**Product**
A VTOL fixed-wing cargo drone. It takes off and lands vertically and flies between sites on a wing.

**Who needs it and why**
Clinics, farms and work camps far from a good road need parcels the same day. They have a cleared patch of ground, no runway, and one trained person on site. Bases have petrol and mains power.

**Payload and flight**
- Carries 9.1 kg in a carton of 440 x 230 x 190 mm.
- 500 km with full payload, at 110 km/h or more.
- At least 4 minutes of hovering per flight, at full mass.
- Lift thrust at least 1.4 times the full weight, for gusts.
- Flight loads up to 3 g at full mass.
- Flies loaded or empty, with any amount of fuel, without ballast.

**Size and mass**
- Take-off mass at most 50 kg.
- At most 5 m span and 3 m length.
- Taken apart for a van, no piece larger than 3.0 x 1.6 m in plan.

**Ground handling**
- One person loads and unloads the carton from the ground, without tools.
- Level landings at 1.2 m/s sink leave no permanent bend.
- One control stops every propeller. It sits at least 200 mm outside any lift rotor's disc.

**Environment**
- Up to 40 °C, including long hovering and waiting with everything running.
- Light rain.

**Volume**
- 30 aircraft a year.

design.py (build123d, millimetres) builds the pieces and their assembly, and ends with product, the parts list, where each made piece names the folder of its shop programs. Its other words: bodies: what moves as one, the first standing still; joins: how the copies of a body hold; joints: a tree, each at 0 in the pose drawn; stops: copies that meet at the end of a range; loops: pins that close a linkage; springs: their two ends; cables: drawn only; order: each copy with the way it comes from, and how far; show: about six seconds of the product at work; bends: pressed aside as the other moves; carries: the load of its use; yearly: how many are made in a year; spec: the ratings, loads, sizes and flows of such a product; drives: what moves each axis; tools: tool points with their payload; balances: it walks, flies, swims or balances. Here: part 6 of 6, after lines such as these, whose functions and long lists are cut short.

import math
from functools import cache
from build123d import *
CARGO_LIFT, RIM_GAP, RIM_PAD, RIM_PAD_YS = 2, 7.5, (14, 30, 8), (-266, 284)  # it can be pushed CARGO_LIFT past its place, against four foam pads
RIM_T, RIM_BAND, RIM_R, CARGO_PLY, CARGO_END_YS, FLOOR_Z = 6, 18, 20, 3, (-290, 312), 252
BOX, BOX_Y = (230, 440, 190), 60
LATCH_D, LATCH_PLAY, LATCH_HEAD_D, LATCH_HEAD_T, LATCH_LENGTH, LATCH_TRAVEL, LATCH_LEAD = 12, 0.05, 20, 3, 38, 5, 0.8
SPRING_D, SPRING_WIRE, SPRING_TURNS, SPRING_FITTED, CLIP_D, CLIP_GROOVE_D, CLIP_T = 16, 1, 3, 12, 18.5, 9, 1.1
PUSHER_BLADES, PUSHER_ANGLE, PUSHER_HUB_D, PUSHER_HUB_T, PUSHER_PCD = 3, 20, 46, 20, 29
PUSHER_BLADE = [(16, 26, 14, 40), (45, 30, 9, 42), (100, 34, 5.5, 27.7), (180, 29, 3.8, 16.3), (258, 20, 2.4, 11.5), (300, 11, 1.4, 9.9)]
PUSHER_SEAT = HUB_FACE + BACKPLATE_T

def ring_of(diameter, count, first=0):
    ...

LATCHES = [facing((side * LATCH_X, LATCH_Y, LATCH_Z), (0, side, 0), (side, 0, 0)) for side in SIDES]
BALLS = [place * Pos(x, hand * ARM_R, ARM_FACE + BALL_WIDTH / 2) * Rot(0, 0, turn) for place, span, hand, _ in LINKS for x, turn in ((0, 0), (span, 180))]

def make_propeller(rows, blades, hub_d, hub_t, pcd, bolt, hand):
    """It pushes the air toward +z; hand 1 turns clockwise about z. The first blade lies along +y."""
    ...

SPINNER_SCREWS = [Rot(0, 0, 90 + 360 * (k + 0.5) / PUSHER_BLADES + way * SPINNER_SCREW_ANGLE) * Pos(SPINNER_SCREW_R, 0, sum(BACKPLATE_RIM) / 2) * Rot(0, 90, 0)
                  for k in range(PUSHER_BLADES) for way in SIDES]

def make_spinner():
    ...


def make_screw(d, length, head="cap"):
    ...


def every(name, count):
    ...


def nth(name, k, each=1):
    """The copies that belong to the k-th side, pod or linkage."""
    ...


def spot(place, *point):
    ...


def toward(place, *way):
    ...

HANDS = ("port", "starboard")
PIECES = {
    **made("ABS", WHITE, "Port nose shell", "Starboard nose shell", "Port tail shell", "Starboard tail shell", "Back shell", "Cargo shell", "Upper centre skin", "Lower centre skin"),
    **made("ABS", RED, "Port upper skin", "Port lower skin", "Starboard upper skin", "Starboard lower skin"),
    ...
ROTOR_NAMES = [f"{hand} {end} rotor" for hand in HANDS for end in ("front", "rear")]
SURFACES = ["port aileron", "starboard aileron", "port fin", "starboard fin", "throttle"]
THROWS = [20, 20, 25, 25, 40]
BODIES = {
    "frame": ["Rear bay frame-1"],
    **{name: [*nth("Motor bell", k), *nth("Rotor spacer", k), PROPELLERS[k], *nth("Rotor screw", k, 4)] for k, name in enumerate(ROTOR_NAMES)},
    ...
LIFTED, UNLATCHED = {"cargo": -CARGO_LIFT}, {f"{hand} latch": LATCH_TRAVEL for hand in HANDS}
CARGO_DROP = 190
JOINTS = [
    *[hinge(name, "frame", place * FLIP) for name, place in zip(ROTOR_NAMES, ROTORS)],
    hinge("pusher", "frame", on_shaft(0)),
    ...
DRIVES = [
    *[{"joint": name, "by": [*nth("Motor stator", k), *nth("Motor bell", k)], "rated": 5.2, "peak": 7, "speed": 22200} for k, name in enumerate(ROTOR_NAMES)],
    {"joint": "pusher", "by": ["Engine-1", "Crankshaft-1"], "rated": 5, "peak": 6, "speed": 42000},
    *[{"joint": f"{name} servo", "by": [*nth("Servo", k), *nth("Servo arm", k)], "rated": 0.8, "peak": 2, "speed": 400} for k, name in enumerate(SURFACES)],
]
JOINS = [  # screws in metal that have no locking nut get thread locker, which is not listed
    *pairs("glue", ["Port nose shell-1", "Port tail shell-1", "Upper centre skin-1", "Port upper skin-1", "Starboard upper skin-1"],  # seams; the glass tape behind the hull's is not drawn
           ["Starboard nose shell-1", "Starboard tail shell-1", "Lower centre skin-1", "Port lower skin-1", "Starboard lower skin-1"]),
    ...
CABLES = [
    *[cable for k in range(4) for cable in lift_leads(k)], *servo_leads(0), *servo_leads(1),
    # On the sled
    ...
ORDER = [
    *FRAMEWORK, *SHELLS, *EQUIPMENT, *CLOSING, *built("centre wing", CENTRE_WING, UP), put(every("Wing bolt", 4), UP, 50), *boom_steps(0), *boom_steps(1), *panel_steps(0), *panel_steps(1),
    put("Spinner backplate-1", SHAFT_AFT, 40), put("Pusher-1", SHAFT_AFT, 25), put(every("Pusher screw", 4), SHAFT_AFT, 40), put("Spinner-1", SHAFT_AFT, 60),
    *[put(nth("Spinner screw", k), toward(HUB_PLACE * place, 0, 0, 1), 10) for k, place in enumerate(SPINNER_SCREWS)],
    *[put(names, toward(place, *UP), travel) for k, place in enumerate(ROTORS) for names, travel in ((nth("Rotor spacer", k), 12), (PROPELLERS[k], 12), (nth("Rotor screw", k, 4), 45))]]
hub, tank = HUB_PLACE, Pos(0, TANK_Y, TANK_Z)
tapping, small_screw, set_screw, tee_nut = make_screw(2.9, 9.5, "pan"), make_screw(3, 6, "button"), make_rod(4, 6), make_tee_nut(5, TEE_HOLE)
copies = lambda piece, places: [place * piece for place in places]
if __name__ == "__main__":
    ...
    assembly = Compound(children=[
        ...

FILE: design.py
        hub * Pos(0, 0, PUSHER_SEAT) * make_propeller(PUSHER_BLADE, PUSHER_BLADES, PUSHER_HUB_D, PUSHER_HUB_T, PUSHER_PCD, 5, 1),  # Pusher-1
        *copies(make_screw(5, 35), [hub * hole * Pos(0, 0, PUSHER_SEAT + PUSHER_HUB_T) for hole in ring_of(PUSHER_PCD, 4, 45)]),  # Pusher screw
        hub * make_spinner(),  # Spinner-1
        *copies(small_screw, [hub * place for place in SPINNER_SCREWS]),  # Spinner screw
    ])

product = {
    "name": "VTOL fixed-wing cargo drone",
    "yearly": 30,
    "pieces": PIECES,
    "bodies": BODIES,
    "joins": JOINS,
    "joints": JOINTS,
    "stops": [{"joint": "cargo", "at": -CARGO_LIFT, "between": ["Front cargo end-1", "Sill-1"]},
              *[{"joint": f"{hand} latch", "at": at, "between": [*nth(name, k), *nth("Latch block", k)]} for k, hand in enumerate(HANDS) for at, name in ((0, "Latch clip"), (LATCH_TRAVEL, "Latch bolt"))]],
    "springs": [{"copy": f"Latch spring-{k + 1}", "from": ["cargo", spot(latch, 0, 0, -LATCH_HEAD_T - SPRING_FITTED)], "to": [f"{HANDS[k]} latch", spot(latch, 0, 0, -LATCH_HEAD_T)]}
                for k, latch in enumerate(LATCHES)],
    "bends": [[pad, sill] for k, sill in enumerate(every("Sill", 2)) for pad in nth("Rim pad", k, 2)],
    "loops": [{"between": [f"{name} rod", name], "at": spot(BALLS[2 * k + 1], 0, 0, 0), "axis": toward(BALLS[2 * k + 1], 0, 0, 1)} for k, name in enumerate(SURFACES)],
    "drives": DRIVES,
    "tools": [{"on": "Cargo floor-1", "at": [0, BOX_Y, FLOOR_Z], "payload_kg": 9.1}],
    "balances": True,
    # At 44.0 kg, with full tank and payload, each rotor hovers at 108 N, 2,940 rpm and 4.4 N m, and gives 171 N at 3,700 rpm and 7 N m, 1.6 times the weight in all;
    #   the packs bear that hover for nearly five minutes. They unplug at the bay's mouth and draw out aft in their tray for charging; the backup packs' balance sockets face the bay.
    # Battery rail: two 6S 16 Ah packs in series and the main fuse, 44.4 V, by 8 mm leads of 6 AWG with AS150 plugs. A 4 mm lead with a 30 A link taps it for the two regulators
    #   and the starter-generator, which gives 8 A, 5 of them to the fans at full power; in cranking its controller steps 12 A up to 60 A in the windings, 3.9 N m.
    # Lift rail: behind the contactor, which parts it from packs and generator alike; 150 A in hover and 300 A for seconds, on four 85 A terminals a pole of the power board.
    #   Each motor has two 40 A fuses there, an 8 mm lead (two 10 AWG ETFE cores and the throttle signal; XT90 plugs at the board and under a hatch beside the boom),
    #   an 80 A controller in its pod, which senses the windings and parks the blades, and three 4 mm phase leads.
    # Servo rail: two regulators, 8 V 12 A each, and two 2S backup packs, joined by diodes on the servo board, and three switching transistors in parallel, which lose 0.25 W at the full 19 A.
    #   Every branch has a fuse on the board: five servos (3 A at stall) 3.5 A each; mission computer, ignition and each converter 2 A; the stop loop 0.5 A. Their leads are 3 mm;
    #   an aileron's parts at a socket in the root ribs.
    # Autopilot rail: diodes of its own from all four sources, a 2 A fuse, a 2,200 uF store and a 5 V 2 A converter; the sensors' rail is its second supply, through a 1 A fuse.
    # Other 5 V rails: two 2 A converters, one for the contactor and the CAN sensors (receiver, airspeed, fuel, rangefinder; 0.5 A fuse each), one for the radio (1.5 A) and the camera (1 A).
    # Stops: the servo and autopilot rails are on unless the kill switch closes its "off" contact, so a broken lead leaves them up. Its "run", in series with the arming plug,
    #   closes the contactor and frees the ignition (1 A) and the starter, and a capacitor bridges 60 ms of bounce;
    #   either of the two stops rotors and engine. The autopilot also switches the ignition and commands starter and choke, and without a signal the throttle springs shut.
    # Engine: the ignition has a 3 mm lead to the crank pickup and two 6 mm plug leads, all behind the firewall. The generator's controller (6 mm phase lead) also feeds both fans, 120 W each,
    #   and the choke, by 2 mm leads, and runs the fans on until the engine has cooled.
    # Every lead of the airframe unplugs at the front bay frame, so the sled draws out. Each lead but the heavy and the phase leads has two cores or more and is drawn as one round cable,
    #   without its plugs and ties; the clear and yellow ones are the pitot and petrol hoses
    "cables": CABLES,
    "order": ORDER,
    "show": [
        {"move": {name: 720 * way for name, way in zip(ROTOR_NAMES, (-1, 1, 1, -1))}, "seconds": 1.5, "steady": True},
        {"move": {"pusher": -720, **{f"{name} servo": throw for name, throw in zip(SURFACES, THROWS)}}, "seconds": 1, "steady": True},
        {"move": {"pusher": -1440, **{f"{name} servo": -throw for name, throw in zip(SURFACES, THROWS)}}, "seconds": 1, "steady": True},
        {"move": {**{name: 1440 * way for name, way in zip(ROTOR_NAMES, (-1, 1, 1, -1))}, **{f"{name} servo": 0 for name in SURFACES}}, "seconds": 1.5, "steady": True},
        {"move": LIFTED, "seconds": 0.3},
        {"move": UNLATCHED, "seconds": 0.4},
        {"move": {"cargo": CARGO_DROP}, "seconds": 1.5}],
    "carries": [{"on": ["Cargo floor-1"], "newtons": 90}],
    "spec": {"grams": 25000, "volts": 44.4, "hot": {"Engine-1": 180, "Silencer-1": 250}},  # an estimate
}
